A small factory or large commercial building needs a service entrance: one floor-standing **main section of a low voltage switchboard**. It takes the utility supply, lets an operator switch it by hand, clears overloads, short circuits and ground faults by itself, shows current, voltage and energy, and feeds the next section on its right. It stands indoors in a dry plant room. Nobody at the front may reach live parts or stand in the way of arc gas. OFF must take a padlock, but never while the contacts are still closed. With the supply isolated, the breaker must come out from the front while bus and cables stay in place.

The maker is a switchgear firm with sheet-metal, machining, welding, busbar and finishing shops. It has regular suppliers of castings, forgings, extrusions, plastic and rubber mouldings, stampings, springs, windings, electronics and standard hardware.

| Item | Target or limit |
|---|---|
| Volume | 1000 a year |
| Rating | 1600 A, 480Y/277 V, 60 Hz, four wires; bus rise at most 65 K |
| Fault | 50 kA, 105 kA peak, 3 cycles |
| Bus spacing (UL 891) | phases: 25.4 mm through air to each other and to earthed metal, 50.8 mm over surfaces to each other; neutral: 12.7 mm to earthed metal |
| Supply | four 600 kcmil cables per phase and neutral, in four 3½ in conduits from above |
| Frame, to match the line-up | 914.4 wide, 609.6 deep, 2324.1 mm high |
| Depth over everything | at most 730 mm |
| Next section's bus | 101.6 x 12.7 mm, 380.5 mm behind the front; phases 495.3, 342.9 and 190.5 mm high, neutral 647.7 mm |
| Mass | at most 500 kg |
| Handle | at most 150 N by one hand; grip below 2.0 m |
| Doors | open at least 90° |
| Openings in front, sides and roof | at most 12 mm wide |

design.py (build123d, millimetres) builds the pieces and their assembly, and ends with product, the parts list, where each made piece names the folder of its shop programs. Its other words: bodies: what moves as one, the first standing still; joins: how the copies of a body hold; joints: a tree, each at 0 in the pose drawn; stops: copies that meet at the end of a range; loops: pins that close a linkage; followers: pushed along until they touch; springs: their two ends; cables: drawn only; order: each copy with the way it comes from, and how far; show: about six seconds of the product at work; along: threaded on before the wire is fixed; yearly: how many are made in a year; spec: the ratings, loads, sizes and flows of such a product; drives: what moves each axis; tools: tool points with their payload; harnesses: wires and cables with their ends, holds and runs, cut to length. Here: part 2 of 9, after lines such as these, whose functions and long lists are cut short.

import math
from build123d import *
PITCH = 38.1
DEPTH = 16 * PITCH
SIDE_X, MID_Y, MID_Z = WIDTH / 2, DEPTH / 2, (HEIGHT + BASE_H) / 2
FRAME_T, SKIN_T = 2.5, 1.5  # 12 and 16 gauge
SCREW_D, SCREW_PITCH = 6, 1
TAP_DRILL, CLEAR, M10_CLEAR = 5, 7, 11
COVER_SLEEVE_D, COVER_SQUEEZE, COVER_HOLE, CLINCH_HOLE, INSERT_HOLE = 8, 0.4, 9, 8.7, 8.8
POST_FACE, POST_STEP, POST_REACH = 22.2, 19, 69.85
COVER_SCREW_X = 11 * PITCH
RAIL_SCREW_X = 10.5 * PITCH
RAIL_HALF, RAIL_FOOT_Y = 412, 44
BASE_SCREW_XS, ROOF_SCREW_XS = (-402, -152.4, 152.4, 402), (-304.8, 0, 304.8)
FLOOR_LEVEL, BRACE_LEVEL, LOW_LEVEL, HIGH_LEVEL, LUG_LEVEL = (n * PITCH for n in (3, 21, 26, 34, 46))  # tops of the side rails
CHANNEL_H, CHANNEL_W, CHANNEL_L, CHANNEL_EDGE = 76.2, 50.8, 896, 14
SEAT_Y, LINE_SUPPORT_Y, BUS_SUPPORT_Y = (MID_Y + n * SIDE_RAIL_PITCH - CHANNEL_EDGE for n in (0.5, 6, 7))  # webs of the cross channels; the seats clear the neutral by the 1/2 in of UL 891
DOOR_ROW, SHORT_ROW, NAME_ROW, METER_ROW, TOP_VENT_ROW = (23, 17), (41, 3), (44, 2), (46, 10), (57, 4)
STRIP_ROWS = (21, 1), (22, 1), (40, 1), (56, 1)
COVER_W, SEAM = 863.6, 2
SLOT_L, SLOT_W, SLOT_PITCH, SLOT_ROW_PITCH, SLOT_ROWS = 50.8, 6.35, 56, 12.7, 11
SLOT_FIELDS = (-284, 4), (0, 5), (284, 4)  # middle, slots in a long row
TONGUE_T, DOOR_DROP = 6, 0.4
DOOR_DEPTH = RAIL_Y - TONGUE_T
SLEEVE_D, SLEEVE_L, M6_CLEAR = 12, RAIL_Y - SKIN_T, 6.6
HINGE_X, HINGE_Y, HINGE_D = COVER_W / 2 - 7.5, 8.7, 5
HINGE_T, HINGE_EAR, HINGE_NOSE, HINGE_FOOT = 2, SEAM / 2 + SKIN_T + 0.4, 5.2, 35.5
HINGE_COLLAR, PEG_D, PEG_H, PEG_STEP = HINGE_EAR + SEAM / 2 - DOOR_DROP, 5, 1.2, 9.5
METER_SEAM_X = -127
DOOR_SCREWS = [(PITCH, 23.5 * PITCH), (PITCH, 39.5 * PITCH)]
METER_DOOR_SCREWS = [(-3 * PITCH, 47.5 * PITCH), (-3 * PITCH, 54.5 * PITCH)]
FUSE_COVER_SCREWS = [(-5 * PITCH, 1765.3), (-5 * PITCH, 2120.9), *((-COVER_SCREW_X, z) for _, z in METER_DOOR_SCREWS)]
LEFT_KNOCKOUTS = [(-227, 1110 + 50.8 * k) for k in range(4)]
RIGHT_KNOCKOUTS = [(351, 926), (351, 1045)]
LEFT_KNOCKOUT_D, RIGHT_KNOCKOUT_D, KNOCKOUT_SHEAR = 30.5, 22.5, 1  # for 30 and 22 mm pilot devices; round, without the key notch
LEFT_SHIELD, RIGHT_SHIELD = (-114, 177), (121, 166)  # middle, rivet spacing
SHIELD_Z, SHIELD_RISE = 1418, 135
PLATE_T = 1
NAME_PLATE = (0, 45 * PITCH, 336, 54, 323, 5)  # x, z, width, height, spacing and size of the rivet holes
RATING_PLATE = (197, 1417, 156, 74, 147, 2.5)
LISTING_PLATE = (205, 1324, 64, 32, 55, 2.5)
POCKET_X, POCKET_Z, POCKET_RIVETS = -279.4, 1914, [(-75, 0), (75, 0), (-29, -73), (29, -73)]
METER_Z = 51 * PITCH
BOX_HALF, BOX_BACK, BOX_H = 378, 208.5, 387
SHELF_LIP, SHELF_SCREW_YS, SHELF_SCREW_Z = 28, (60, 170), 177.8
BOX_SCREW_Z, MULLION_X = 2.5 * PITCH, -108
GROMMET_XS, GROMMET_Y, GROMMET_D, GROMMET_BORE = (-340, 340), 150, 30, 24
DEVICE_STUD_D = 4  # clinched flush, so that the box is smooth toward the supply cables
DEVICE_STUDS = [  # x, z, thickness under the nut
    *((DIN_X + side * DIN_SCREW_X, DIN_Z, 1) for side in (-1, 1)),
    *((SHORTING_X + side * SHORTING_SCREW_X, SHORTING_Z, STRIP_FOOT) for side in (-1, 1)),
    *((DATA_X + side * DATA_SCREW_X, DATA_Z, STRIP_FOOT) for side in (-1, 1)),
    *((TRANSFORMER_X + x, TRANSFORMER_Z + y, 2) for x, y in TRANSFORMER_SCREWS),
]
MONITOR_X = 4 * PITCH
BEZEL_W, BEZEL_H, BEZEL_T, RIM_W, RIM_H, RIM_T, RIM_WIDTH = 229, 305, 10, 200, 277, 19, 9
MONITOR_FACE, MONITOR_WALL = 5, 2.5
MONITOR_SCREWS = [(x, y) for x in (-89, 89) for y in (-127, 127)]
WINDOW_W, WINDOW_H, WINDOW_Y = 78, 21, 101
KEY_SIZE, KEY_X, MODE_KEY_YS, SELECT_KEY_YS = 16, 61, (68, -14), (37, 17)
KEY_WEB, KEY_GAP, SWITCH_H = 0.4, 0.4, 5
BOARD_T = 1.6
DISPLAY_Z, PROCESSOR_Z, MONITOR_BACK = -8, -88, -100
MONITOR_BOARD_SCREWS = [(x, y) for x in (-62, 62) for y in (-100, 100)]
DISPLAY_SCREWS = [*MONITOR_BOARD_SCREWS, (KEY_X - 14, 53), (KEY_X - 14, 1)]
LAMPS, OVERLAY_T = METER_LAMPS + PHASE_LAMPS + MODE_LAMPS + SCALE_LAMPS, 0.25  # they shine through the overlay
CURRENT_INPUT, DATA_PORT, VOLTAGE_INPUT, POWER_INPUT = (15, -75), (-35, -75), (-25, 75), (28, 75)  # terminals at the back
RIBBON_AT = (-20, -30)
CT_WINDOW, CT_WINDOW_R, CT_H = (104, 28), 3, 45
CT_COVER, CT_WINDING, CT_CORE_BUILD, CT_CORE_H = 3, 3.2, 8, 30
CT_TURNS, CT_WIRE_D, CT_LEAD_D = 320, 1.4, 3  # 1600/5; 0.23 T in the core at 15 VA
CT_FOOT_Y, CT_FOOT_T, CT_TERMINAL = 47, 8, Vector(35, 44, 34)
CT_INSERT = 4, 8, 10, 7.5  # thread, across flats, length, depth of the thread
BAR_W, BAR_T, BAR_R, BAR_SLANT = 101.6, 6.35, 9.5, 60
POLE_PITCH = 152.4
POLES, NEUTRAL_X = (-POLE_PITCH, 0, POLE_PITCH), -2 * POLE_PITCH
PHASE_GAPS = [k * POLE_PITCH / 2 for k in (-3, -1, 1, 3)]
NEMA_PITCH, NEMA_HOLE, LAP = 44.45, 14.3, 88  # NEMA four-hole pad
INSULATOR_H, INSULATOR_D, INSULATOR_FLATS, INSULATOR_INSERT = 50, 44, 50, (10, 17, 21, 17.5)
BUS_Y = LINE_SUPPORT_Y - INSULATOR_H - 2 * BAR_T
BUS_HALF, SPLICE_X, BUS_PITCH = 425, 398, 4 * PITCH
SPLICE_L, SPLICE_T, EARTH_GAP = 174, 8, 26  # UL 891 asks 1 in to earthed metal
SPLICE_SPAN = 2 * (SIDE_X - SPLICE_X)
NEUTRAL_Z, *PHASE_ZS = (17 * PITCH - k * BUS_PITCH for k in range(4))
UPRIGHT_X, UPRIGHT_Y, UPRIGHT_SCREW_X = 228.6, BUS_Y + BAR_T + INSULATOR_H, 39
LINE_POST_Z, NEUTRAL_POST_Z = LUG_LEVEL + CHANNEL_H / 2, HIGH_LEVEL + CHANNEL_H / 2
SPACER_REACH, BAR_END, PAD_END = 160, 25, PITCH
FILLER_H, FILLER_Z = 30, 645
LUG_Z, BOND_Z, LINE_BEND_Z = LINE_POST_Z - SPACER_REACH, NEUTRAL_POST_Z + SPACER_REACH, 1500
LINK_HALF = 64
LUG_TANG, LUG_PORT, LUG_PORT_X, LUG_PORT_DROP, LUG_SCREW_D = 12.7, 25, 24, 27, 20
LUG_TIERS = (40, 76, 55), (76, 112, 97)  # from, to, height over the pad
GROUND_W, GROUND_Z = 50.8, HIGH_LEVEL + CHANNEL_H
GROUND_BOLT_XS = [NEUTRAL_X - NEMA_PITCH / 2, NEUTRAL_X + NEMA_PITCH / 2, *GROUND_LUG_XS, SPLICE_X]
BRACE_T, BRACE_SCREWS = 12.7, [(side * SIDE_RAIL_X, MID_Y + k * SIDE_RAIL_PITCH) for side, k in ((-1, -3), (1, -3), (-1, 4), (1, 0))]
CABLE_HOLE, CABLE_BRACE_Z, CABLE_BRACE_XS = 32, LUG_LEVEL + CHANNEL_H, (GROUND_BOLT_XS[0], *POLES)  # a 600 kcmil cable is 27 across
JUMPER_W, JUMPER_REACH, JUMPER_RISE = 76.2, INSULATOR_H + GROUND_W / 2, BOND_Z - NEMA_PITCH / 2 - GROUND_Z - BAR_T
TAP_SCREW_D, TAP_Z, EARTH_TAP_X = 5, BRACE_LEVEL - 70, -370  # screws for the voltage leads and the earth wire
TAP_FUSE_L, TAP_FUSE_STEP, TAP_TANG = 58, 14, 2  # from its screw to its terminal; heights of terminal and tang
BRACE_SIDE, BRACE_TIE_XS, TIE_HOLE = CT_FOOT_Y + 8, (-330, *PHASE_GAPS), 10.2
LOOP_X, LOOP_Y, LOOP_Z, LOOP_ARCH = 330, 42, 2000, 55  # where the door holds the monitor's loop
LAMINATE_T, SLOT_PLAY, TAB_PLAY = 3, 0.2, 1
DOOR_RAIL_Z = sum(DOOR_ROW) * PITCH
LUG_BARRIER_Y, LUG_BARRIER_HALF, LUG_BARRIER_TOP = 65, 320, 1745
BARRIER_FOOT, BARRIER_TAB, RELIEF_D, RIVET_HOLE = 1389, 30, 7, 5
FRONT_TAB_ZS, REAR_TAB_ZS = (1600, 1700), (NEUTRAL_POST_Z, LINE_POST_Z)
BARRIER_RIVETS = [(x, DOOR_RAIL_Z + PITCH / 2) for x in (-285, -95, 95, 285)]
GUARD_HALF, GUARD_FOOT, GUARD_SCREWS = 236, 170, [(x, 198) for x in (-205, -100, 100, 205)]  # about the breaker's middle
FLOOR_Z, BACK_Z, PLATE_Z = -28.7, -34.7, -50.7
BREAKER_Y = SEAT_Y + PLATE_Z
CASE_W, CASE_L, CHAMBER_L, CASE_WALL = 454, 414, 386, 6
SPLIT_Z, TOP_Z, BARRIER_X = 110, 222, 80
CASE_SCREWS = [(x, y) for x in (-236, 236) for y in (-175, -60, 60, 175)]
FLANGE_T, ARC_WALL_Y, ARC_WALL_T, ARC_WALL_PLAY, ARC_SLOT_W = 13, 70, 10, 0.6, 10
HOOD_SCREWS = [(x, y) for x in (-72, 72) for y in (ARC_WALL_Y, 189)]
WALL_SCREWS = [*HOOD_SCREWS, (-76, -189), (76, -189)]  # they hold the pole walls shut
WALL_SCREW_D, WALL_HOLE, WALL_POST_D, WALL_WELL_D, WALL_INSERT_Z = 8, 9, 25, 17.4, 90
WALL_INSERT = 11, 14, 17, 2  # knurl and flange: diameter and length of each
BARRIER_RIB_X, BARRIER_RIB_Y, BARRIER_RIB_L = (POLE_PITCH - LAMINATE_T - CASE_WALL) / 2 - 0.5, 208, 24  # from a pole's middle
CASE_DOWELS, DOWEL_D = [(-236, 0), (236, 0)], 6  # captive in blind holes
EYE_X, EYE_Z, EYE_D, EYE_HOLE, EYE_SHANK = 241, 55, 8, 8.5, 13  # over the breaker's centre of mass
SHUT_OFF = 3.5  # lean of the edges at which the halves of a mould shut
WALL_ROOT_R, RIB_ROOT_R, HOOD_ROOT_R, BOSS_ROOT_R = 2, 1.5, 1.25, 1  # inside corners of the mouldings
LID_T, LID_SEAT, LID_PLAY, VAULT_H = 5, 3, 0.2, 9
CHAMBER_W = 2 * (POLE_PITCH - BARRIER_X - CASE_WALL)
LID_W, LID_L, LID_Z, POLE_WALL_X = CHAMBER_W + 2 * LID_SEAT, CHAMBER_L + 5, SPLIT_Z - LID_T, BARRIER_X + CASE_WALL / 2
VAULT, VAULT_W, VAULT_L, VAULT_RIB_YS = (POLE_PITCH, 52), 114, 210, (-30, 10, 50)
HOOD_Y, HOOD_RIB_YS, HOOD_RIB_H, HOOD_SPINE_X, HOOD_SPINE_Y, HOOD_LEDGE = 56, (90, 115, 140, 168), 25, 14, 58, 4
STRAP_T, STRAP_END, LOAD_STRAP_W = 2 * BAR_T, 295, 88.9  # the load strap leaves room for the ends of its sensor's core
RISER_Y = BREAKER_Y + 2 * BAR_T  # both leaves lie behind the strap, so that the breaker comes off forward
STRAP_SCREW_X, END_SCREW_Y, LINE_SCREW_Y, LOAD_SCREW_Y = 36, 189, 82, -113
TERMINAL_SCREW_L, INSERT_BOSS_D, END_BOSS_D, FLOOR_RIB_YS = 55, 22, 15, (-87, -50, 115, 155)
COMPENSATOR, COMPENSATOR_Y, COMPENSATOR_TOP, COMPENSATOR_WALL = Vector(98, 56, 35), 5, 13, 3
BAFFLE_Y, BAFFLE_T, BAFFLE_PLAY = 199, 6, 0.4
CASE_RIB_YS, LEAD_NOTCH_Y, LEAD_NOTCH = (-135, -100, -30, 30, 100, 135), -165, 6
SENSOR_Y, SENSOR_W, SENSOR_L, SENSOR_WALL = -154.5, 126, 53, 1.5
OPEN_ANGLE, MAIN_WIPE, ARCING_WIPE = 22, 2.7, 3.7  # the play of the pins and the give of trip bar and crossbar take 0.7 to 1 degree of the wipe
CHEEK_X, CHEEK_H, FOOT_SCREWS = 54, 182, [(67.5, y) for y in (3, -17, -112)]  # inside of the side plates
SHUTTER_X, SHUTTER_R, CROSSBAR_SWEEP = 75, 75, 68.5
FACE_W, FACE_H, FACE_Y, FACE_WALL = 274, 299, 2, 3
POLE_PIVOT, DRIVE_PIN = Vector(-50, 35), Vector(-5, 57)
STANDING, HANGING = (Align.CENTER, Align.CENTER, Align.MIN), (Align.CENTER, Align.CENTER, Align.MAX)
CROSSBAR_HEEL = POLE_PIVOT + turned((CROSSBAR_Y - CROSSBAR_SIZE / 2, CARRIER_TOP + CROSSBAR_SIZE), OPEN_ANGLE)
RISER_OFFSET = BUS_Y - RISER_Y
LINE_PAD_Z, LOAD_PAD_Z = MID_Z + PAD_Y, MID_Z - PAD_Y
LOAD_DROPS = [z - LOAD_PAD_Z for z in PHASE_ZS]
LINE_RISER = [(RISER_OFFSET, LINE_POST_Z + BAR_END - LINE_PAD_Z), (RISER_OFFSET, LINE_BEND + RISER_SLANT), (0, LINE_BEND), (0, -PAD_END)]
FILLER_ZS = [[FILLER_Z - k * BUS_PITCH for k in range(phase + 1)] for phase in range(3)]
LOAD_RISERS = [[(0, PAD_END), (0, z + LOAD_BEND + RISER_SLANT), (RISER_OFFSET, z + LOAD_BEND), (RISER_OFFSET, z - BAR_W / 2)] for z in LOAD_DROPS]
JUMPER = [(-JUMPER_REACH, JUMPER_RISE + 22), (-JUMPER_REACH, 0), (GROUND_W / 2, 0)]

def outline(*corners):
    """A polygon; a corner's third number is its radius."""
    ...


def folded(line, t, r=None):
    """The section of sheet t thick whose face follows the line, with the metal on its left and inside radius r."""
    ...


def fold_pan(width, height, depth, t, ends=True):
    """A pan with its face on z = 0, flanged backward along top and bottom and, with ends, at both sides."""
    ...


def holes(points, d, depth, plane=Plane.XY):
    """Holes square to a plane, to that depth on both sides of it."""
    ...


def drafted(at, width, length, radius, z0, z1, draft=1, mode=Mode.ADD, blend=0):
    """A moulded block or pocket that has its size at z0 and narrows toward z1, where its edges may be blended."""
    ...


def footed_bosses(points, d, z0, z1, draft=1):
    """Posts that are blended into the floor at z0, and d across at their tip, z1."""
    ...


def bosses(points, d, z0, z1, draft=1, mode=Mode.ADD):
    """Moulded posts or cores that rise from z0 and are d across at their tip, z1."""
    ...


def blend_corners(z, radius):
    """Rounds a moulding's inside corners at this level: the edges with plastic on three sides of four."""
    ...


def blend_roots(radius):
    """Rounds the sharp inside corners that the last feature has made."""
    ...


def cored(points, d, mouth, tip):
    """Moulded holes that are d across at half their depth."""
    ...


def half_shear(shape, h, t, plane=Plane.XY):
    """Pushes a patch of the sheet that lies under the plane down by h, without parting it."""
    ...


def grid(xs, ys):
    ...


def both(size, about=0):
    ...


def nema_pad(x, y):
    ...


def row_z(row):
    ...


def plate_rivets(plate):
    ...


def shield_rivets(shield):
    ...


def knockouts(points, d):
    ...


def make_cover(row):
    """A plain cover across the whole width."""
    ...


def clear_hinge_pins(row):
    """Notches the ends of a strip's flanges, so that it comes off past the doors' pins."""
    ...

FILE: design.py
def make_filler_strip():
    with BuildPart() as part:
        add(make_cover(STRIP_ROWS[0]))
        clear_hinge_pins(STRIP_ROWS[0])
    return part.part


def make_name_strip():
    with BuildPart() as part:
        add(make_cover(NAME_ROW))
        holes(grid(both(NAME_PLATE[4] / 2), [0]), NAME_PLATE[5], SKIN_T)
        clear_hinge_pins(NAME_ROW)
    return part.part


def make_vent_cover():
    with BuildPart() as part:
        add(make_cover(TOP_VENT_ROW))
        with BuildSketch():
            for x, count in SLOT_FIELDS:
                for short in (0, 1):
                    with Locations((x, 0)), GridLocations(SLOT_PITCH, 2 * SLOT_ROW_PITCH, count - short, (SLOT_ROWS + 1) // 2 - short):
                        Rectangle(SLOT_L, SLOT_W)
        extrude(amount=-SKIN_T, mode=Mode.SUBTRACT)
    return part.part


def leaf(side, seam_x):
    """Middle and width of a door or cover between a post and an upright seam."""
    outer, inner = side * COVER_W / 2, seam_x + side * SEAM / 2
    return (outer + inner) / 2, abs(outer - inner)


def door_face(side, seam_x, row):
    """The plane of a door's face, which counts in the cabinet's x and z."""
    return Plane.XY.shift_origin((-leaf(side, seam_x)[0], DOOR_DROP - row_z(row), 0))


def fold_door(side, seam_x, row):
    """A door's pan with its pin holes. Gives the plane of its face."""
    x, width = leaf(side, seam_x)
    fold_pan(width, row[1] * PITCH - SEAM, DOOR_DEPTH, SKIN_T)
    holes([(side * HINGE_X - x, -HINGE_Y)], HINGE_D, row[1] * PITCH, Plane.XZ)
    return door_face(side, seam_x, row)


def cut_breaker_door(face, shield):
    """The notch round the breaker, and the arc shield's rivet holes."""
    x, y = FACE_W / 2 + 2.5, FACE_H / 2 + 2.5
    notch = outline((-x, -y, 7), (x, -y, 7), (x, y, 7), (-x, y, 7))
    extrude(face * Pos(0, MID_Z + FACE_Y) * notch, -DOOR_DEPTH, mode=Mode.SUBTRACT)
    holes(shield_rivets(shield), 3.3, SKIN_T, face)


def make_left_door(formed=True):
    with BuildPart() as part:
        face = fold_door(-1, 0, DOOR_ROW)
        cut_breaker_door(face, LEFT_SHIELD)
        if formed:
            half_shear(knockouts(LEFT_KNOCKOUTS, LEFT_KNOCKOUT_D), KNOCKOUT_SHEAR, SKIN_T, face)
    return part.part


def make_right_door(formed=True):
    with BuildPart() as part:
        face = fold_door(1, 0, DOOR_ROW)
        cut_breaker_door(face, RIGHT_SHIELD)
        holes(DOOR_SCREWS, CLEAR, SKIN_T, face)
        holes(plate_rivets(RATING_PLATE) + plate_rivets(LISTING_PLATE), RATING_PLATE[5], SKIN_T, face)
        if formed:
            half_shear(knockouts(RIGHT_KNOCKOUTS, RIGHT_KNOCKOUT_D), KNOCKOUT_SHEAR, SKIN_T, face)
    return part.part


def make_instrument_door():
    with BuildPart() as part:
        face = fold_door(1, METER_SEAM_X, METER_ROW)
        holes(METER_DOOR_SCREWS, CLEAR, SKIN_T, face)
        with BuildSketch(face), Locations((MONITOR_X, METER_Z)):
            RectangleRounded(154, 230, 3)  # cut-out for the monitor
            with Locations(*MONITOR_SCREWS):
                Circle(2.5)
        extrude(amount=-SKIN_T, mode=Mode.SUBTRACT)
    return part.part


def make_fuse_cover():
    x, width = leaf(-1, METER_SEAM_X)
    face = Plane.XY.shift_origin((-x, -METER_Z, 0))
    with BuildPart() as part:
        fold_pan(width, METER_ROW[1] * PITCH - SEAM, POST_STEP, SKIN_T)
        holes(FUSE_COVER_SCREWS, COVER_HOLE, SKIN_T, face)
        holes([(POCKET_X + u, POCKET_Z + v) for u, v in POCKET_RIVETS], 3.4, SKIN_T, face)
    return part.part


def make_hinge_pin():
    """Welded into a door's flange; its collar carries the door on the bracket below."""
    r, collar = HINGE_D / 2, HINGE_COLLAR
    with BuildPart() as part:
        profile = outline((0, -4), (r, -4), (r, 0), (4.5, 0), (4.5, collar), (r, collar), (r, 9), (r - 1, 10), (0, 10))
        revolve(Plane.XZ * profile, Axis.Z)
    return part.part


def make_hinge_bracket(formed=True):
    """Screwed to a post behind a strip, and kept square by its peg; with an eye at each end it serves both hands."""
    reach, screw = HINGE_X - RAIL_SCREW_X, -PITCH / 2
    foot = Plane.XZ.offset(HINGE_T - POST_STEP)
    with BuildPart() as part:
        extrude(Plane.YZ * folded([(POST_STEP, -HINGE_FOOT), (POST_STEP, -HINGE_EAR), (HINGE_Y - HINGE_NOSE, -HINGE_EAR)], HINGE_T), reach + 6, both=True)
        holes(grid(both(reach), [HINGE_Y]), HINGE_D + 0.3, HINGE_T, Plane.XY.offset(-HINGE_EAR))
        holes([(0, screw)], M6_CLEAR, HINGE_T, foot)
        holes(grid(both(COVER_SCREW_X - RAIL_SCREW_X), [screw]), COVER_HOLE, HINGE_T, foot)
        if formed:
            half_shear(knockouts([(0, screw - PEG_STEP)], PEG_D), PEG_H, HINGE_T, foot)
    return part.part


def make_door_sleeve():
    """Guides a door screw and stops the door on its rail."""
    with BuildPart() as part:
        Cylinder(SLEEVE_D / 2, SLEEVE_L, align=HANGING)
        Hole(M6_CLEAR / 2)
    return part.part


def make_door_tongue():
    """Reaches from the left door behind the right one, which clamps it to the rail."""
    with BuildPart() as part:
        with BuildSketch():
            RectangleRounded(50, 25, 3)
        extrude(amount=-TONGUE_T)
    return part.part


def make_harness_bracket():
    """Holds the monitor's loop clear of the instrument door."""
    with BuildPart() as part:
        extrude(folded([(0, LOOP_Y + 16), (0, 0), (25, 0)], SKIN_T), 15, both=True)
        holes(grid(both(8, LOOP_Y), [0]), 6, SKIN_T, Plane.YZ)  # for a cable tie
    return part.part


def make_plate(plate):
    with BuildPart() as part:
        with BuildSketch():
            RectangleRounded(*plate[2:4], 1.5)
        extrude(amount=PLATE_T)
        holes(grid(both(plate[4] / 2), [0]), plate[5], PLATE_T)
    return part.part


def make_arc_shield(shield, *reliefs):
    with BuildPart() as part:
        with BuildSketch():
            RectangleRounded(shield[1] + 30, SHIELD_RISE + 20, 3)
        extrude(amount=-SKIN_T)
        holes(grid(both(shield[1] / 2), both(SHIELD_RISE / 2)), 3.3, SKIN_T)
        for x, z in reliefs:
            holes([(x - shield[0], z - SHIELD_Z)], 6, SKIN_T)
    return part.part


def make_card_pocket():
    """Holds the wiring diagram behind the fuse cover."""
    side, foot, depth = POCKET_RIVETS[1][0] - 10, POCKET_RIVETS[2][1] + 10, 11
    with BuildPart() as part:
        hat = folded([(side + 18, 0), (side, 0), (side, -depth), (-side, -depth), (-side, 0), (-side - 18, 0)], PLATE_T)
        extrude(Plane.XZ.offset(-30) * hat, 30 - foot - PLATE_T)
        extrude(Plane.YZ * folded([(30, -depth), (foot, -depth), (foot, 0), (foot - 18, 0)], PLATE_T), side - PLATE_T, both=True)
        holes(POCKET_RIVETS, 3.4, PLATE_T)
    return part.part


# Instrument box


def make_box_wrapper():
    """Back and sides of the box, flanged onto the posts."""
    brim = RAIL_SCREW_X + 11
    with BuildPart() as part:
        line = [(-brim, POST_STEP - SKIN_T), (-BOX_HALF, POST_STEP - SKIN_T), (-BOX_HALF, BOX_BACK)]
        extrude(folded(line + [(-x, y) for x, y in reversed(line)], SKIN_T), SHELF_SCREW_Z + 9, both=True)
        holes(grid(both(RAIL_SCREW_X), both(BOX_SCREW_Z)), CLEAR, POST_STEP, Plane.XZ)
        holes(grid(SHELF_SCREW_YS, both(SHELF_SCREW_Z)), CLEAR, SIDE_X, Plane.YZ)
        holes([(x, z - METER_Z) for x, z, _ in DEVICE_STUDS], DEVICE_STUD_D, SKIN_T, Plane.XZ.offset(-BOX_BACK))
    return part.part


def make_box_shelf():
    """Floor and ceiling of the box."""
    depth, middle, line = BOX_BACK - POST_STEP, (BOX_BACK + POST_STEP) / 2, SHELF_SCREW_Z - BOX_H / 2
    with BuildPart() as part:
        fold_pan(2 * BOX_HALF, depth, SHELF_LIP, FRAME_T)
        holes([(y - middle, line) for y in SHELF_SCREW_YS], SCREW_D, SIDE_X, Plane.YZ)
        holes(grid(both(FUSE_COVER_SCREWS[0][0]), [line]), SCREW_D, FRAME_T, Plane.XZ.offset(depth / 2))
        holes(grid(both(MULLION_X), [line]), CLEAR, FRAME_T, Plane.XZ.offset(depth / 2))
        holes(grid(GROMMET_XS, [GROMMET_Y - middle]), GROMMET_D, FRAME_T)
    return part.part


def make_mullion():
    with BuildPart() as part:
        extrude(folded([(-24, 25), (-24, 0), (14, 0)], FRAME_T), SHELF_SCREW_Z + 10, both=True)
        holes(grid([0], both(SHELF_SCREW_Z)), SCREW_D, FRAME_T, Plane.XZ)
        holes([(x - MULLION_X, z - METER_Z) for x, z in METER_DOOR_SCREWS], CLINCH_HOLE, FRAME_T, Plane.XZ)
    return part.part


# Circuit monitor


def make_monitor_bezel():
    wall, well_w, well_h = MONITOR_WALL, RIM_W - 2 * RIM_WIDTH, RIM_H - 2 * RIM_WIDTH
    with BuildPart() as part:
        drafted((0, 0), BEZEL_W, BEZEL_H, 9, 0, BEZEL_T, 1.5, blend=2.5)
        drafted((0, 0), RIM_W, RIM_H, 10, BEZEL_T, RIM_T, 3, blend=2)
        blend_corners(BEZEL_T, 1)
        drafted((0, 0), BEZEL_W - 2 * wall, BEZEL_H - 2 * wall, 6.5, 0, BEZEL_T - wall, 3, Mode.SUBTRACT, 1)
        drafted((0, 0), RIM_W - 2 * wall, RIM_H - 2 * wall, 7.5, BEZEL_T - wall, RIM_T - wall, 3, Mode.SUBTRACT, 1)
        drafted((0, 0), well_w + 2 * wall, well_h + 2 * wall, 5, RIM_T - wall, MONITOR_FACE - wall, 3, blend=1)
        blend_corners(RIM_T - wall, 1)
        drafted((0, 0), well_w, well_h, 2.5, RIM_T, MONITOR_FACE, 3, Mode.SUBTRACT, 1)
        bosses(DISPLAY_SCREWS, 6.5, MONITOR_FACE - wall, DISPLAY_Z)
        blend_corners(MONITOR_FACE - wall, 0.7)
        bosses(MONITOR_SCREWS, 13, MONITOR_FACE - 1, RIM_T)
        bosses(MONITOR_SCREWS, 12, MONITOR_FACE - 1, 0)
        bosses(MONITOR_SCREWS, 8.6, RIM_T, RIM_T - 5, mode=Mode.SUBTRACT)
        cored(MONITOR_SCREWS, 4.5, RIM_T, 0)
        cored(DISPLAY_SCREWS, 2.3, DISPLAY_Z, MONITOR_FACE - wall)
        drafted((0, WINDOW_Y), WINDOW_W + 0.3, WINDOW_H + 0.3, 1, MONITOR_FACE, MONITOR_FACE - 1, mode=Mode.SUBTRACT)
        drafted((0, WINDOW_Y), WINDOW_W - 5, WINDOW_H - 5, 1, MONITOR_FACE, 0, mode=Mode.SUBTRACT)
        holes(LAMPS, 3.3, MONITOR_FACE)
        for y in MODE_KEY_YS + SELECT_KEY_YS:
            drafted((KEY_X, y), KEY_SIZE + 0.6, KEY_SIZE + 0.6, 2.5, MONITOR_FACE, 0, mode=Mode.SUBTRACT)
    return part.part


def make_monitor_case():
    floor = MONITOR_BACK + 3
    with BuildPart() as part:
        drafted((0, 0), RIM_W - 4, RIM_H - 4, 8, -SKIN_T, -SKIN_T - 3)
        drafted((0, 0), 160, 236, 7, -SKIN_T - 3, MONITOR_BACK, blend=4.5)
        drafted((0, 0), 154, 230, 4, -SKIN_T, floor, mode=Mode.SUBTRACT, blend=1.5)
        bosses(MONITOR_SCREWS, 9, -SKIN_T - 3, -14)
        blend_corners(-SKIN_T - 3, 1.5)
        cored(MONITOR_SCREWS, 3.3, 0, -14)
        bosses(MONITOR_BOARD_SCREWS, 6.5, floor, PROCESSOR_Z)
        drafted((RIBBON_AT[0] + 7, RIBBON_AT[1]), 2, 14, 0.8, floor, PROCESSOR_Z)  # backs the ribbon's header
        blend_corners(floor, 0.8)
        cored(MONITOR_BOARD_SCREWS, 2.3, PROCESSOR_Z, floor)
        for _, y in (CURRENT_INPUT, VOLTAGE_INPUT):
            drafted((0, y), 100, 22, 1, floor, MONITOR_BACK, mode=Mode.SUBTRACT)  # terminal windows
        for y in (*both(42), *both(49), *both(56)):
            drafted((0, y), 100, 3, 1, floor, MONITOR_BACK, mode=Mode.SUBTRACT)  # vents
    return part.part


def make_face_overlay():
    """Tinted film that hides the lamps until they light."""
    with BuildPart() as part:
        with BuildSketch() as film:
            Rectangle(RIM_W - 2 * RIM_WIDTH - 4, RIM_H - 2 * RIM_WIDTH - 4)
            chamfer(film.vertices(), 12)
            with Locations((0, WINDOW_Y)):
                RectangleRounded(WINDOW_W, WINDOW_H, 1, mode=Mode.SUBTRACT)
            with Locations(*grid([KEY_X], MODE_KEY_YS + SELECT_KEY_YS)):
                RectangleRounded(KEY_SIZE + 0.6, KEY_SIZE + 0.6, 2.5, mode=Mode.SUBTRACT)
        extrude(amount=OVERLAY_T)
    return part.part


def make_display_window():
    with BuildPart() as part:
        with BuildSketch():
            RectangleRounded(WINDOW_W, WINDOW_H, 1)
        extrude(amount=-1)
    return part.part


def make_monitor_key():
    """Silicone key; its skirt stands on the display board, and a thin web springs it back."""
    shoulder = MONITOR_FACE - MONITOR_WALL
    with BuildPart() as part:
        drafted((0, 0), KEY_SIZE + 3.6, KEY_SIZE + 3.6, 3.5, DISPLAY_Z, shoulder)
        drafted((0, 0), KEY_SIZE, KEY_SIZE, 2.5, shoulder, MONITOR_FACE + 1.5)
        fillet(part.edges().group_by(Axis.Z)[-1], 0.8)
        drafted((0, 0), KEY_SIZE + 2.2, KEY_SIZE + 2.2, 2.8, DISPLAY_Z, shoulder - KEY_WEB, mode=Mode.SUBTRACT)
        bosses([(0, 0)], 4, shoulder - KEY_WEB, DISPLAY_Z + SWITCH_H + KEY_GAP)  # presses the switch
    return part.part


def make_board(width, height, screws):
    with BuildPart() as part:
        with BuildSketch():
            Rectangle(width, height)
            with Locations(*screws):
                Circle(1.6, mode=Mode.SUBTRACT)
        extrude(amount=BOARD_T)
    return part.part


def make_display_board():
    return make_board(148, 226, DISPLAY_SCREWS)


def make_processor_board():
    return make_board(144, 218, MONITOR_BOARD_SCREWS)


# Bus


def make_flat_bar(start, end, pads, posts=(), t=BAR_T):
    """A bar along y with NEMA four-hole pads and holes for insulator bolts."""
    with BuildPart() as part:
        with BuildSketch(), Locations((0, (start + end) / 2)):
            Rectangle(BAR_W, end - start)
        extrude(amount=t / 2, both=True)
        holes([point for y in pads for point in nema_pad(0, y)], NEMA_HOLE, t)
        if posts:
            holes(grid([0], posts), M10_CLEAR, t)
    return part.part


def make_through_bar():
    with BuildPart() as part:
        add(make_flat_bar(-BUS_HALF, BUS_HALF, (NEUTRAL_X, *POLES), both(UPRIGHT_X)))
        holes(grid(both(NEMA_PITCH / 2), both(SPLICE_X)), NEMA_HOLE, BAR_T)
    return part.part


def make_splice_bar():
    """Captive on its bolts; on site it slides out over the next section's bus."""
    with BuildPart() as part:
        with BuildSketch():
            RectangleRounded(SPLICE_L, BAR_W, 6)
            with GridLocations(0, NEMA_PITCH, 1, 2):
                SlotCenterToCenter(SPLICE_SPAN, NEMA_HOLE, mode=Mode.SUBTRACT)
        extrude(amount=SPLICE_T / 2, both=True)
    return part.part


def make_bus_tie():
    """Joins the four buses or the four supply risers, so that their fault forces, 5.4 kN a support at 50 kA, cancel and don't bend the insulators."""
    with BuildPart() as part:
        Box(PITCH, 3 * BUS_PITCH + BAR_W, BRACE_T, align=STANDING)
        with GridLocations(0, BUS_PITCH, 1, 4):
            Hole(TIE_HOLE / 2)
    return part.part


def make_upper_neutral():
    foot = MID_Z + LINK_HALF
    return make_flat_bar(-LAP / 2, LINE_POST_Z + BAR_END - foot, (0, BOND_Z - foot, LUG_Z - foot), (NEUTRAL_POST_Z - foot, LINE_POST_Z - foot))


def make_lower_neutral():
    head = MID_Z - LINK_HALF - NEUTRAL_Z
    with BuildPart() as part:
        add(make_flat_bar(-BAR_W / 2, head + LAP / 2, (0, head)))
        holes([(0, TAP_Z - NEUTRAL_Z)], TAP_SCREW_D, BAR_T)
    return part.part


def make_neutral_link():
    return make_flat_bar(*both(LINK_HALF + LAP / 2), both(LINK_HALF))


def make_bus_spacer():
    return make_flat_bar(-LAP / 2, SPACER_REACH + BAR_END, [0], [SPACER_REACH], 2 * BAR_T)


def make_pad_spacer():
    return make_flat_bar(-PAD_END, PAD_END, [0], t=2 * BAR_T)


def make_riser_filler():
    """Keeps a riser's two leaves apart against their pull of 11.6 kN/m at 50 kA."""
    with BuildPart() as part:
        Box(PITCH, FILLER_H, 2 * BAR_T)
        Hole(M10_CLEAR / 2)
    return part.part


def make_line_riser():
    """From a line terminal, where its origin is, up and back to the cable lug."""
    with BuildPart() as part:
        extrude(Plane.YZ * folded(LINE_RISER, BAR_T, BAR_R), BAR_W / 2, both=True)
        holes(nema_pad(0, 0) + nema_pad(0, LUG_Z - LINE_PAD_Z), NEMA_HOLE, DEPTH, Plane.XZ)
        holes([(0, LINE_POST_Z - LINE_PAD_Z)], M10_CLEAR, DEPTH, Plane.XZ)
    return part.part


def make_load_riser(phase):
    """From a load terminal, where its origin is, down and back to its through bus."""
    with BuildPart() as part:
        extrude(Plane.YZ * folded(LOAD_RISERS[phase], BAR_T, BAR_R), BAR_W / 2, both=True)
        holes(nema_pad(0, 0) + nema_pad(0, LOAD_DROPS[phase]), NEMA_HOLE, DEPTH, Plane.XZ)
        holes([(0, z - LOAD_PAD_Z) for z in FILLER_ZS[phase]], M10_CLEAR, DEPTH, Plane.XZ)
        holes([(0, TAP_Z - TAP_FUSE_L - LOAD_PAD_Z)], TAP_SCREW_D, DEPTH, Plane.XZ)
    return part.part


def make_cable_lug():
    """Four ports for 600 kcmil in two tiers, on a NEMA four-hole tang."""
    (start, step, low), (_, end, high) = LUG_TIERS
    with BuildPart() as part:
        profile = outline((-LAP / 2, 0), (end, 0), (end, high, 3), (step, high, 3), (step, low, 2), (start, low, 3), (start, LUG_TANG, 2), (-LAP / 2, LUG_TANG))
        extrude(Plane.YZ * profile, BAR_W / 2, both=True)
        for y0, y1, top in LUG_TIERS:
            holes(grid(both(LUG_PORT_X), [top - LUG_PORT_DROP]), LUG_PORT, end - y0 - 4, Plane.XZ.offset(-end))
            holes(grid(both(LUG_PORT_X), [(y0 + y1) / 2]), LUG_SCREW_D, LUG_PORT_DROP, Plane.XY.offset(top))
        holes(nema_pad(0, 0), NEMA_HOLE, LUG_TANG)
    return part.part


def make_ground_bus():
    with BuildPart() as part:
        Box(2 * RAIL_HALF, GROUND_W, BAR_T, align=STANDING)
        holes(grid([-SPLICE_X, *GROUND_BOLT_XS], [0]), M10_CLEAR, BAR_T)
        holes([(EARTH_TAP_X, 0)], TAP_SCREW_D, BAR_T)
    return part.part


def make_ground_link():
    """Shipped turned forward; on site it swings out onto the next section's ground bus."""
    with BuildPart() as part:
        with Locations((0, -SPLICE_SPAN / 2)):
            Box(GROUND_W, SPLICE_SPAN + 2 * BAR_END, BAR_T, align=STANDING)
        holes([(0, 0), (0, -SPLICE_SPAN)], M10_CLEAR, BAR_T)
    return part.part

def make_bonding_jumper():
    """From the ground bus, where its origin is, to the supply side of the neutral."""
    with BuildPart() as part:
        extrude(Plane.YZ * folded(JUMPER, BAR_T, BAR_R), JUMPER_W / 2, both=True)
        holes(grid(both(NEMA_PITCH / 2), [0]), M10_CLEAR, BAR_T)
        holes(grid(both(NEMA_PITCH / 2), [JUMPER_RISE]), NEMA_HOLE, JUMPER_REACH, Plane.XZ)
    return part.part


def make_riser_brace(way):
    """One of two combs that hold the risers against fault forces and carry the current transformers."""
    half, side, jog, ear = CHANNEL_L / 2, BRACE_SIDE, NEUTRAL_X + 70, NEUTRAL_X + 115
    windows = [*grid(POLES, [0]), (NEUTRAL_X, RISER_OFFSET)]
    with BuildPart() as part:
        extrude(outline((-half, -side, 5), (half, -side, 5), (half, side, 5), (ear, side, 10), (ear, RISER_OFFSET + side, 5), (-half, RISER_OFFSET + side, 5)), BRACE_T)
        gap = way * 0.5
        seam = (-half, RISER_OFFSET + gap), (jog + gap, RISER_OFFSET + gap, 5), (jog + gap, gap, 5), (half, gap)
        extrude(outline(*seam, (half, way * DEPTH), (-half, way * DEPTH)), BRACE_T, mode=Mode.INTERSECT)
        with BuildSketch(), Locations(*windows):
            Rectangle(BAR_W + 0.6, 4 * BAR_T + 0.6)
            with GridLocations(BAR_W - 3, 4 * BAR_T - 3, 2, 2):
                Circle(3.5)
        extrude(amount=BRACE_T, mode=Mode.SUBTRACT)
        holes([(x, y - RISER_Y) for x, y in BRACE_SCREWS], CLEAR, BRACE_T)
        holes([(x, y + way * CT_FOOT_Y) for x, y in windows], 3.3, BRACE_T)
        holes(grid(BRACE_TIE_XS, [8 - side]), CLEAR, BRACE_T)  # for cable ties
    return part.part


def make_cable_brace():
    """Lies over the lugs' ports with a rounded hole for each supply cable, so that the phases' fault forces cancel in it and spare the lugs."""
    ys = [BUS_Y - 2 * BAR_T - top + LUG_PORT_DROP for *_, top in LUG_TIERS]
    left, right, fore, aft = NEUTRAL_X - 2 * CABLE_HOLE, POLES[-1] + 2 * CABLE_HOLE, min(ys) - CABLE_HOLE, LINE_SUPPORT_Y + CHANNEL_W
    with BuildPart() as part:
        extrude(outline((left, fore), (right, fore), (right, aft), (left, aft)), BRACE_T)
        holes(grid([port for x in (NEUTRAL_X, *POLES) for port in both(LUG_PORT_X, x)], ys), CABLE_HOLE, BRACE_T)
        fillet(part.edges().filter_by(GeomType.CIRCLE), 2)
        holes(grid(CABLE_BRACE_XS, [LINE_SUPPORT_Y + GROUND_W / 2]), M10_CLEAR, BRACE_T)
    return part.part


def insert_rooms(size, places):
    """What the resin leaves free round closed inserts."""
    with Locations(*places):
        add(make_closed_insert(*size[:-1]), mode=Mode.SUBTRACT)


INSULATOR_ENDS = Rot(X=180), Pos(Z=INSULATOR_H)


def make_insulator():
    """Moulded over two inserts; the octagon takes a spanner."""
    with BuildPart() as part:
        for end in (0, INSULATOR_H):
            bosses([(0, 0)], INSULATOR_D, INSULATOR_H / 2, end, 3)
        fillet([part.edges().sort_by(Axis.Z)[k] for k in (0, -1)], 1.5)
        with BuildSketch(Plane.XY.offset(INSULATOR_H / 2)):
            RegularPolygon(INSULATOR_FLATS / 2, 8, major_radius=False)
        extrude(amount=9, both=True, taper=2)
        insert_rooms(INSULATOR_INSERT, INSULATOR_ENDS)
    return part.part


def make_phase_barrier():
    """Stands on the breaker's upper seat, with its tabs in two cross channels and in the lug barrier, and its foot between the breaker's ribs; its nose backs the terminal guard."""
    fore, aft, step = LUG_BARRIER_Y + LAMINATE_T, LINE_SUPPORT_Y, BOX_BACK + 16
    nose, brow = BREAKER_Y - TOP_Z + 0.5, DOOR_RAIL_Z - 5
    low, high, heel = HIGH_LEVEL + 8, CABLE_BRACE_Z - 2, SEAT_Y + CHANNEL_W + 16
    with BuildPart() as part:
        with BuildSketch():
            front_edge = (fore, LUG_BARRIER_TOP, 5), (fore, brow, 5), (nose, brow, 5), (nose, BARRIER_FOOT, 5)
            foot = (SEAT_Y + 12, BARRIER_FOOT, 5), (SEAT_Y + 12, GROUND_Z, 5), (heel, GROUND_Z, 5), (heel, low, 5), (aft, low, 5)
            add(outline(*foot, (aft, high, 5), (step, high, 5), (step, LUG_BARRIER_TOP, 5), *front_edge))
            for y, zs in ((fore, FRONT_TAB_ZS), (aft, REAR_TAB_ZS)):
                with Locations(*grid([y], zs)):
                    RectangleRounded(4 * LAMINATE_T, BARRIER_TAB, 2)
                    with GridLocations(0, BARRIER_TAB + RELIEF_D, 1, 2):
                        Circle(RELIEF_D / 2, mode=Mode.SUBTRACT)
            with Locations((BUS_Y - 2 * BAR_T - BRACE_T / 2, LINE_POST_Z)):
                RectangleRounded(BRACE_T + 3, PITCH + 3, RELIEF_D / 2, mode=Mode.SUBTRACT)  # for the risers' tie
        extrude(amount=LAMINATE_T / 2, both=True)
    return part.part


def make_lug_barrier():
    with BuildPart() as part:
        with BuildSketch():
            with Locations((0, DOOR_RAIL_Z)):
                RectangleRounded(2 * LUG_BARRIER_HALF, LUG_BARRIER_TOP - DOOR_RAIL_Z, 5, align=(Align.CENTER, Align.MIN))
            with Locations(*grid(PHASE_GAPS, FRONT_TAB_ZS)):
                SlotCenterToCenter(BARRIER_TAB, LAMINATE_T + 2 * SLOT_PLAY, rotation=90, mode=Mode.SUBTRACT)
        extrude(amount=-LAMINATE_T)
        holes(BARRIER_RIVETS, RIVET_HOLE, LAMINATE_T)
    return part.part


def make_terminal_guard():
    """Screwed to the breaker's front, it shuts the gap over the line terminals up to the door rail."""
    with BuildPart() as part:
        with BuildSketch(), Locations((0, GUARD_FOOT)):
            RectangleRounded(2 * GUARD_HALF, DOOR_RAIL_Z - PITCH - 2 - MID_Z - GUARD_FOOT, 5, align=(Align.CENTER, Align.MIN))
        extrude(amount=LAMINATE_T)
        holes(GUARD_SCREWS, 4.5, LAMINATE_T)
    return part.part


def make_barrier_angle():
    """Carries the lug barrier on the upper door rail."""
    with BuildPart() as part:
        section = folded([(RAIL_FOOT_Y - 12, DOOR_RAIL_Z), (LUG_BARRIER_Y, DOOR_RAIL_Z), (LUG_BARRIER_Y, DOOR_RAIL_Z + PITCH)], FRAME_T)
        extrude(Plane.YZ * section, LUG_BARRIER_HALF, both=True)
        holes(grid(ROOF_SCREW_XS, [RAIL_FOOT_Y]), CLEAR, FRAME_T, Plane.XY.offset(DOOR_RAIL_Z))
        holes(BARRIER_RIVETS, RIVET_HOLE, FRAME_T, Plane.XZ.offset(-LUG_BARRIER_Y))
    return part.part


# Current transformers


CT_TERMINALS = [Pos(x, -CT_TERMINAL.Y, CT_TERMINAL.Z) * Rot(X=90) for x in both(CT_TERMINAL.X)]


def make_ct_core(layer=0):
    """The wound strip, or the room that it takes with a layer all round."""
    inside = CT_COVER + CT_WINDING
    with BuildPart() as part:
        with BuildSketch(Plane.XY.offset(CT_H / 2)):
            for grow, mode in ((inside + CT_CORE_BUILD + layer, Mode.ADD), (inside - layer, Mode.SUBTRACT)):
                RectangleRounded(*(size + 2 * grow for size in CT_WINDOW), CT_WINDOW_R + grow, mode=mode)
        extrude(amount=CT_CORE_H / 2 + layer, both=True)
        if layer:
            fillet(part.edges().filter_by(Plane.XY), layer)
    return part.part


def make_ct_winding():
    """The shell round the core; its two ends are doubled back and soldered to the backs of the terminals."""
    wound, core = make_ct_core(CT_WINDING), make_ct_core()
    with BuildPart() as part:
        add(wound)
        with Locations(*CT_TERMINALS), Locations((0, 0, -CT_INSERT[2])):
            Cylinder(CT_LEAD_D / 2, CT_COVER, align=HANGING)
        add(core, mode=Mode.SUBTRACT)
    return part.part


def make_ct_body():
    inserts = [make_ct_core(), make_ct_winding()]
    slant = round(CT_H * math.tan(math.radians(0.5)), 1)
    wall = 2 * (CT_COVER + CT_WINDING) + CT_CORE_BUILD + slant
    with BuildPart() as part:
        drafted((0, 0), *(size + 2 * wall for size in CT_WINDOW), CT_WINDOW_R + wall, 0, CT_H, 0.5, blend=3)
        drafted((0, 0), 30, 2 * BRACE_SIDE, 5, 0, CT_FOOT_T, blend=1)
        for x in both(CT_TERMINAL.X):
            drafted((x, 8 - CT_TERMINAL.Y), 15, 15.6, 2, 0, CT_H - 3, 0.5, blend=1)  # the terminals stand proud of these pads
        drafted((0, 0), *(size + 2 * slant for size in CT_WINDOW), CT_WINDOW_R + slant, CT_H, 0, 0.5, Mode.SUBTRACT)
        holes(grid([0], both(CT_FOOT_Y)), 4.5, CT_FOOT_T)
        insert_rooms(CT_INSERT, CT_TERMINALS)
        add(inserts, mode=Mode.SUBTRACT)
    return part.part


# Breaker case


def case_shell(back):
    drafted((0, 0), CASE_W, CASE_L, 10, SPLIT_Z, back, blend=5)


def case_flange(back, rib_end, eyes=False):
    """The flange for the case screws, and ribs that back the walls against the arc's pressure."""
    drafted((0, 0), CASE_W + 38, CHAMBER_L - 6, 8, SPLIT_Z, back)
    blend_roots(WALL_ROOT_R)
    if eyes:
        drafted((0, CASE_RIB_YS[-1]), 2 * EYE_X + 28, 2 * CASE_WALL, 3, SPLIT_Z, back)  # the top rib takes the lifting eyes
    with BuildPart(mode=Mode.PRIVATE) as ribs:
        for y in CASE_RIB_YS:
            drafted((0, y), 2 * EYE_X + 24 if eyes and y == CASE_RIB_YS[-1] else CASE_W + 30, CASE_WALL, 0, back, rib_end)
    add(ribs.part)
    blend_roots(RIB_ROOT_R)


def window_jambs():
    """Wedges on the base's end walls: they lean the edges of the straps' windows, where the mould's halves shut on each other."""
    reach = slant(SPLIT_Z, SHUT_OFF) - slant(SPLIT_Z, 1) + 1
    for x in POLES:
        drafted((x, 0), BAR_W + 20, CASE_L + reach, 0, SPLIT_Z, FLOOR_Z, SHUT_OFF)


def barrier_ribs(back):
    """They lap the phase barriers, so that the gas of one pole's vent can't reach the next."""
    xs = [x for pole in POLES for x in both(BARRIER_RIB_X, pole)]
    with BuildPart(mode=Mode.PRIVATE) as roots:
        for x in xs[1:-1]:
            drafted((x, BARRIER_RIB_Y), CASE_WALL, BARRIER_RIB_L, 2, SPLIT_Z, back + math.copysign(8, SPLIT_Z - back), 0.5)
    add(roots.part)
    blend_roots(RIB_ROOT_R)  # as far as the end wall is flat
    for x in xs:
        drafted((x, BARRIER_RIB_Y), CASE_WALL, BARRIER_RIB_L, 2, SPLIT_Z, back, 0.5)


def chambers(floor):
    """The three pole chambers, open at the split."""
    drafted((0, 0), 2 * BARRIER_X, CHAMBER_L, 6, SPLIT_Z, floor, mode=Mode.SUBTRACT, blend=CASE_WALL / 2)
    for x in both(POLE_PITCH):
        drafted((x, 0), CHAMBER_W, CHAMBER_L, 6, SPLIT_Z, floor, mode=Mode.SUBTRACT, blend=CASE_WALL / 2)


def strap_screws(*ys):
    return [(x, y) for pole in POLES for x in both(STRAP_SCREW_X, pole) for y in ys]


BASE_INSERTS = strap_screws(LINE_SCREW_Y, LOAD_SCREW_Y) + [(side * x, y) for side in (-1, 1) for x, y in FOOT_SCREWS]
WALL_POST_TOPS = {at: LID_Z if at in HOOD_SCREWS else SPLIT_Z for at in WALL_SCREWS}


def slant(height, draft=0.5):
    """What a moulding's width loses over that height."""
    return 2 * height * math.tan(math.radians(draft))


def compensator_pocket(x, wall, start):
    """Open at the back of the base, between a pole's two straps."""
    top = COMPENSATOR_TOP + wall
    grow = 2 * (wall + SLOT_PLAY) + slant(top - start)
    drafted((x, COMPENSATOR_Y), COMPENSATOR.X + grow, COMPENSATOR.Y + grow, wall + 0.8, start, top, 0.5, blend=wall)


def wall_insert_wells():
    bosses(WALL_SCREWS, WALL_WELL_D, BACK_Z, WALL_INSERT_Z, 0.5, Mode.SUBTRACT)
    for at, top in WALL_POST_TOPS.items():
        cored([at], WALL_INSERT[0] - 0.2, WALL_INSERT_Z, top)


def crossbar_notch(play=0):
    """The crossbar's way through a pole wall; as it opens, it lands flat on the slope."""
    floor, fore = POLE_PIVOT.Y + 19, POLE_PIVOT.X + 11 - play
    slope = [(CROSSBAR_HEEL.X + play - (z - CROSSBAR_HEEL.Y) * math.tan(math.radians(OPEN_ANGLE)), z) for z in (SPLIT_Z, floor)]
    return outline(*slope, (fore - 1, floor), (fore, SPLIT_Z))


def notch_tongue(x):
    """Fills that notch above the crossbar's sweep."""
    with BuildPart(mode=Mode.PRIVATE) as tongue:
        extrude(Plane.YZ.offset(x) * crossbar_notch(2 * LID_PLAY), CASE_WALL, both=True)
        drafted((x, POLE_PIVOT.X), CASE_WALL, CHAMBER_L, 0, SPLIT_Z, POLE_PIVOT.Y, mode=Mode.INTERSECT)
        holes([POLE_PIVOT], 2 * CROSSBAR_SWEEP, CASE_W, Plane.YZ)
    add(tongue.part)


def make_breaker_base(drilled=True):
    inside, jamb_y = CASE_W - 2 * CASE_WALL, ARC_WALL_Y - ARC_WALL_T / 2 - 2.6
    sensor_rim, sensor_head = both(SENSOR_L / 2 + 3.2, SENSOR_Y)
    with BuildPart() as part:
        case_shell(BACK_Z)
        case_flange(SPLIT_Z - FLANGE_T, 20, eyes=True)
        window_jambs()
        barrier_ribs(BACK_Z)
        chambers(FLOOR_Z)
        for x in both(POLE_WALL_X):
            extrude(Plane.YZ.offset(x) * crossbar_notch(), CASE_WALL + 1, both=True, mode=Mode.SUBTRACT)
        with BuildPart():
            for y in (sensor_head, *FLOOR_RIB_YS):
                drafted((0, y), inside, CASE_WALL, 0, FLOOR_Z, 0)  # ribs carry the straps and stiffen the floor
            drafted((0, jamb_y), inside, CASE_WALL + 1, 0, FLOOR_Z, LID_Z - WALL_ROOT_R, 0.5)  # backs the arc walls
        blend_roots(RIB_ROOT_R)
        drafted((0, sensor_rim), inside, CASE_WALL - 2 * BOSS_ROOT_R, 0, FLOOR_Z, 0)  # its blend ends short of the sensors' rims
        blend_roots(BOSS_ROOT_R)
        with BuildPart():
            for x in POLES:
                compensator_pocket(x, COMPENSATOR_WALL, FLOOR_Z)
        blend_roots(RIB_ROOT_R)
        with BuildPart():
            footed_bosses(BASE_INSERTS, INSERT_BOSS_D, FLOOR_Z, 0)
            footed_bosses(strap_screws(END_SCREW_Y), END_BOSS_D, FLOOR_Z, 0)
            bosses(strap_screws(-END_SCREW_Y), END_BOSS_D, FLOOR_Z, 0)  # the sensors' rims sit square against these
            for at, top in WALL_POST_TOPS.items():
                bosses([at], WALL_POST_D, FLOOR_Z, top, 0.5)
        with BuildPart(mode=Mode.SUBTRACT):
            for x in POLES:
                drafted((x, jamb_y), BAR_W + 2.6, 20, 0, SPLIT_Z, 0, 0.5)
                for end, width in ((-1, LOAD_STRAP_W), (1, BAR_W)):
                    drafted((x, end * (BAFFLE_Y + 3)), width + 2.6, 26, 0, SPLIT_Z, 0, 0.5)  # the strap's way out
                    drafted((x, end * BAFFLE_Y), width + 15, BAFFLE_T + 2, 1.3, SPLIT_Z, STRAP_T, 0.5)  # the baffle's groove
                compensator_pocket(x, 0, BACK_Z)
            for x in both(POLE_PITCH):
                drafted((x, 0), LID_W + 2 * LID_PLAY, LID_L + 2 * LID_PLAY, 9, SPLIT_Z, LID_Z)  # for the cover's lip, the left hood and the pole lid
            hood_flange(0, 2 * BARRIER_X, LID_PLAY)
        cored(BASE_INSERTS, INSERT_HOLE, 0, FLOOR_Z + CASE_WALL)
        cored(strap_screws(*both(END_SCREW_Y)), CLEAR, 0, BACK_Z)
        wall_insert_wells()
        cored(CASE_SCREWS, CLEAR, SPLIT_Z - FLANGE_T, SPLIT_Z)
        holes(CASE_DOWELS, DOWEL_D + 0.2, 10, Plane.XY.offset(SPLIT_Z))
        if drilled:
            holes(grid(both(EYE_X), [EYE_Z]), EYE_HOLE, CASE_WALL, Plane.XZ.offset(-CASE_RIB_YS[-1]))
    return part.part


def make_compensator_core():
    """Iron behind the closed fingers. At 105 kA peak it draws each main tip down with 39 to 69 N, against the 58 to 67 N of loop and constriction: at most 19 N are left for the spring's 22."""
    with BuildPart() as part:
        Box(*COMPENSATOR, align=HANGING)
        fillet(part.edges().filter_by(Axis.Y), 1)
    return part.part


def hood_flange(x, width, play=0):
    drafted((x, (HOOD_Y + LID_L / 2) / 2), width, LID_L / 2 - HOOD_Y + 2 * play, 9, SPLIT_Z, LID_Z)


def arc_vault(x, length, span):
    """The ribbed roof over a chute, and the wall that shuts its arc chamber behind the arcing contacts: the gas leaves through the plates."""
    roof, at = SPLIT_Z + VAULT_H, (x, VAULT[1] + (VAULT_L - length) / 2)
    drafted(at, VAULT_W + 2 * LID_T, length + 2 * LID_T, 8, SPLIT_Z, roof, blend=4)
    blend_roots(WALL_ROOT_R)
    for spine in both(HOOD_SPINE_X, x):
        drafted((spine, (HOOD_SPINE_Y + HOOD_RIB_YS[-1]) / 2), LID_T, HOOD_RIB_YS[-1] - HOOD_SPINE_Y, 1.5, SPLIT_Z, roof + HOOD_RIB_H)
        blend_roots(RIB_ROOT_R)
    for y in HOOD_RIB_YS:
        drafted((x, y), span - 2 * HOOD_ROOT_R, LID_T, 1.5, SPLIT_Z, roof + HOOD_RIB_H)
        blend_roots(HOOD_ROOT_R)
    drafted(at, VAULT_W, length, 3, LID_Z, roof - LID_T, mode=Mode.SUBTRACT, blend=1.5)  # clears the chute and the arcing fingers
    drafted((x, ARC_WALL_Y), VAULT_W + 3, ARC_WALL_T, 0, roof - LID_T, STRAP_T + ARC_WALL_PLAY, 0.5)
    blend_roots(HOOD_ROOT_R)
    drafted((x, ARC_WALL_Y), ARC_SLOT_W, 2 * ARC_WALL_T, 0, STRAP_T, LID_Z - 1, 0.5, Mode.SUBTRACT)  # for the arcing fingers


def make_hood(x, width, span):
    """Clamped between base and cover."""
    with BuildPart() as part:
        hood_flange(x, width)
        arc_vault(x, VAULT[1] + VAULT_L / 2 - ARC_WALL_Y + 2, span)
    return part.part


def make_left_hood():
    return make_hood(-POLE_PITCH, LID_W, CHAMBER_W)


def make_middle_hood():
    """Shuts the middle pole's arc chamber off from the mechanism and the knob's slot."""
    with BuildPart() as part:
        add(make_hood(0, 2 * (BARRIER_X - LID_PLAY), 2 * (BARRIER_X - HOOD_LEDGE)))
        bosses(HOOD_SCREWS, WALL_POST_D + 1, SPLIT_Z + VAULT_H, SPLIT_Z, mode=Mode.SUBTRACT)
        holes(HOOD_SCREWS, WALL_HOLE, LID_T, Plane.XY.offset(SPLIT_Z))
    return part.part
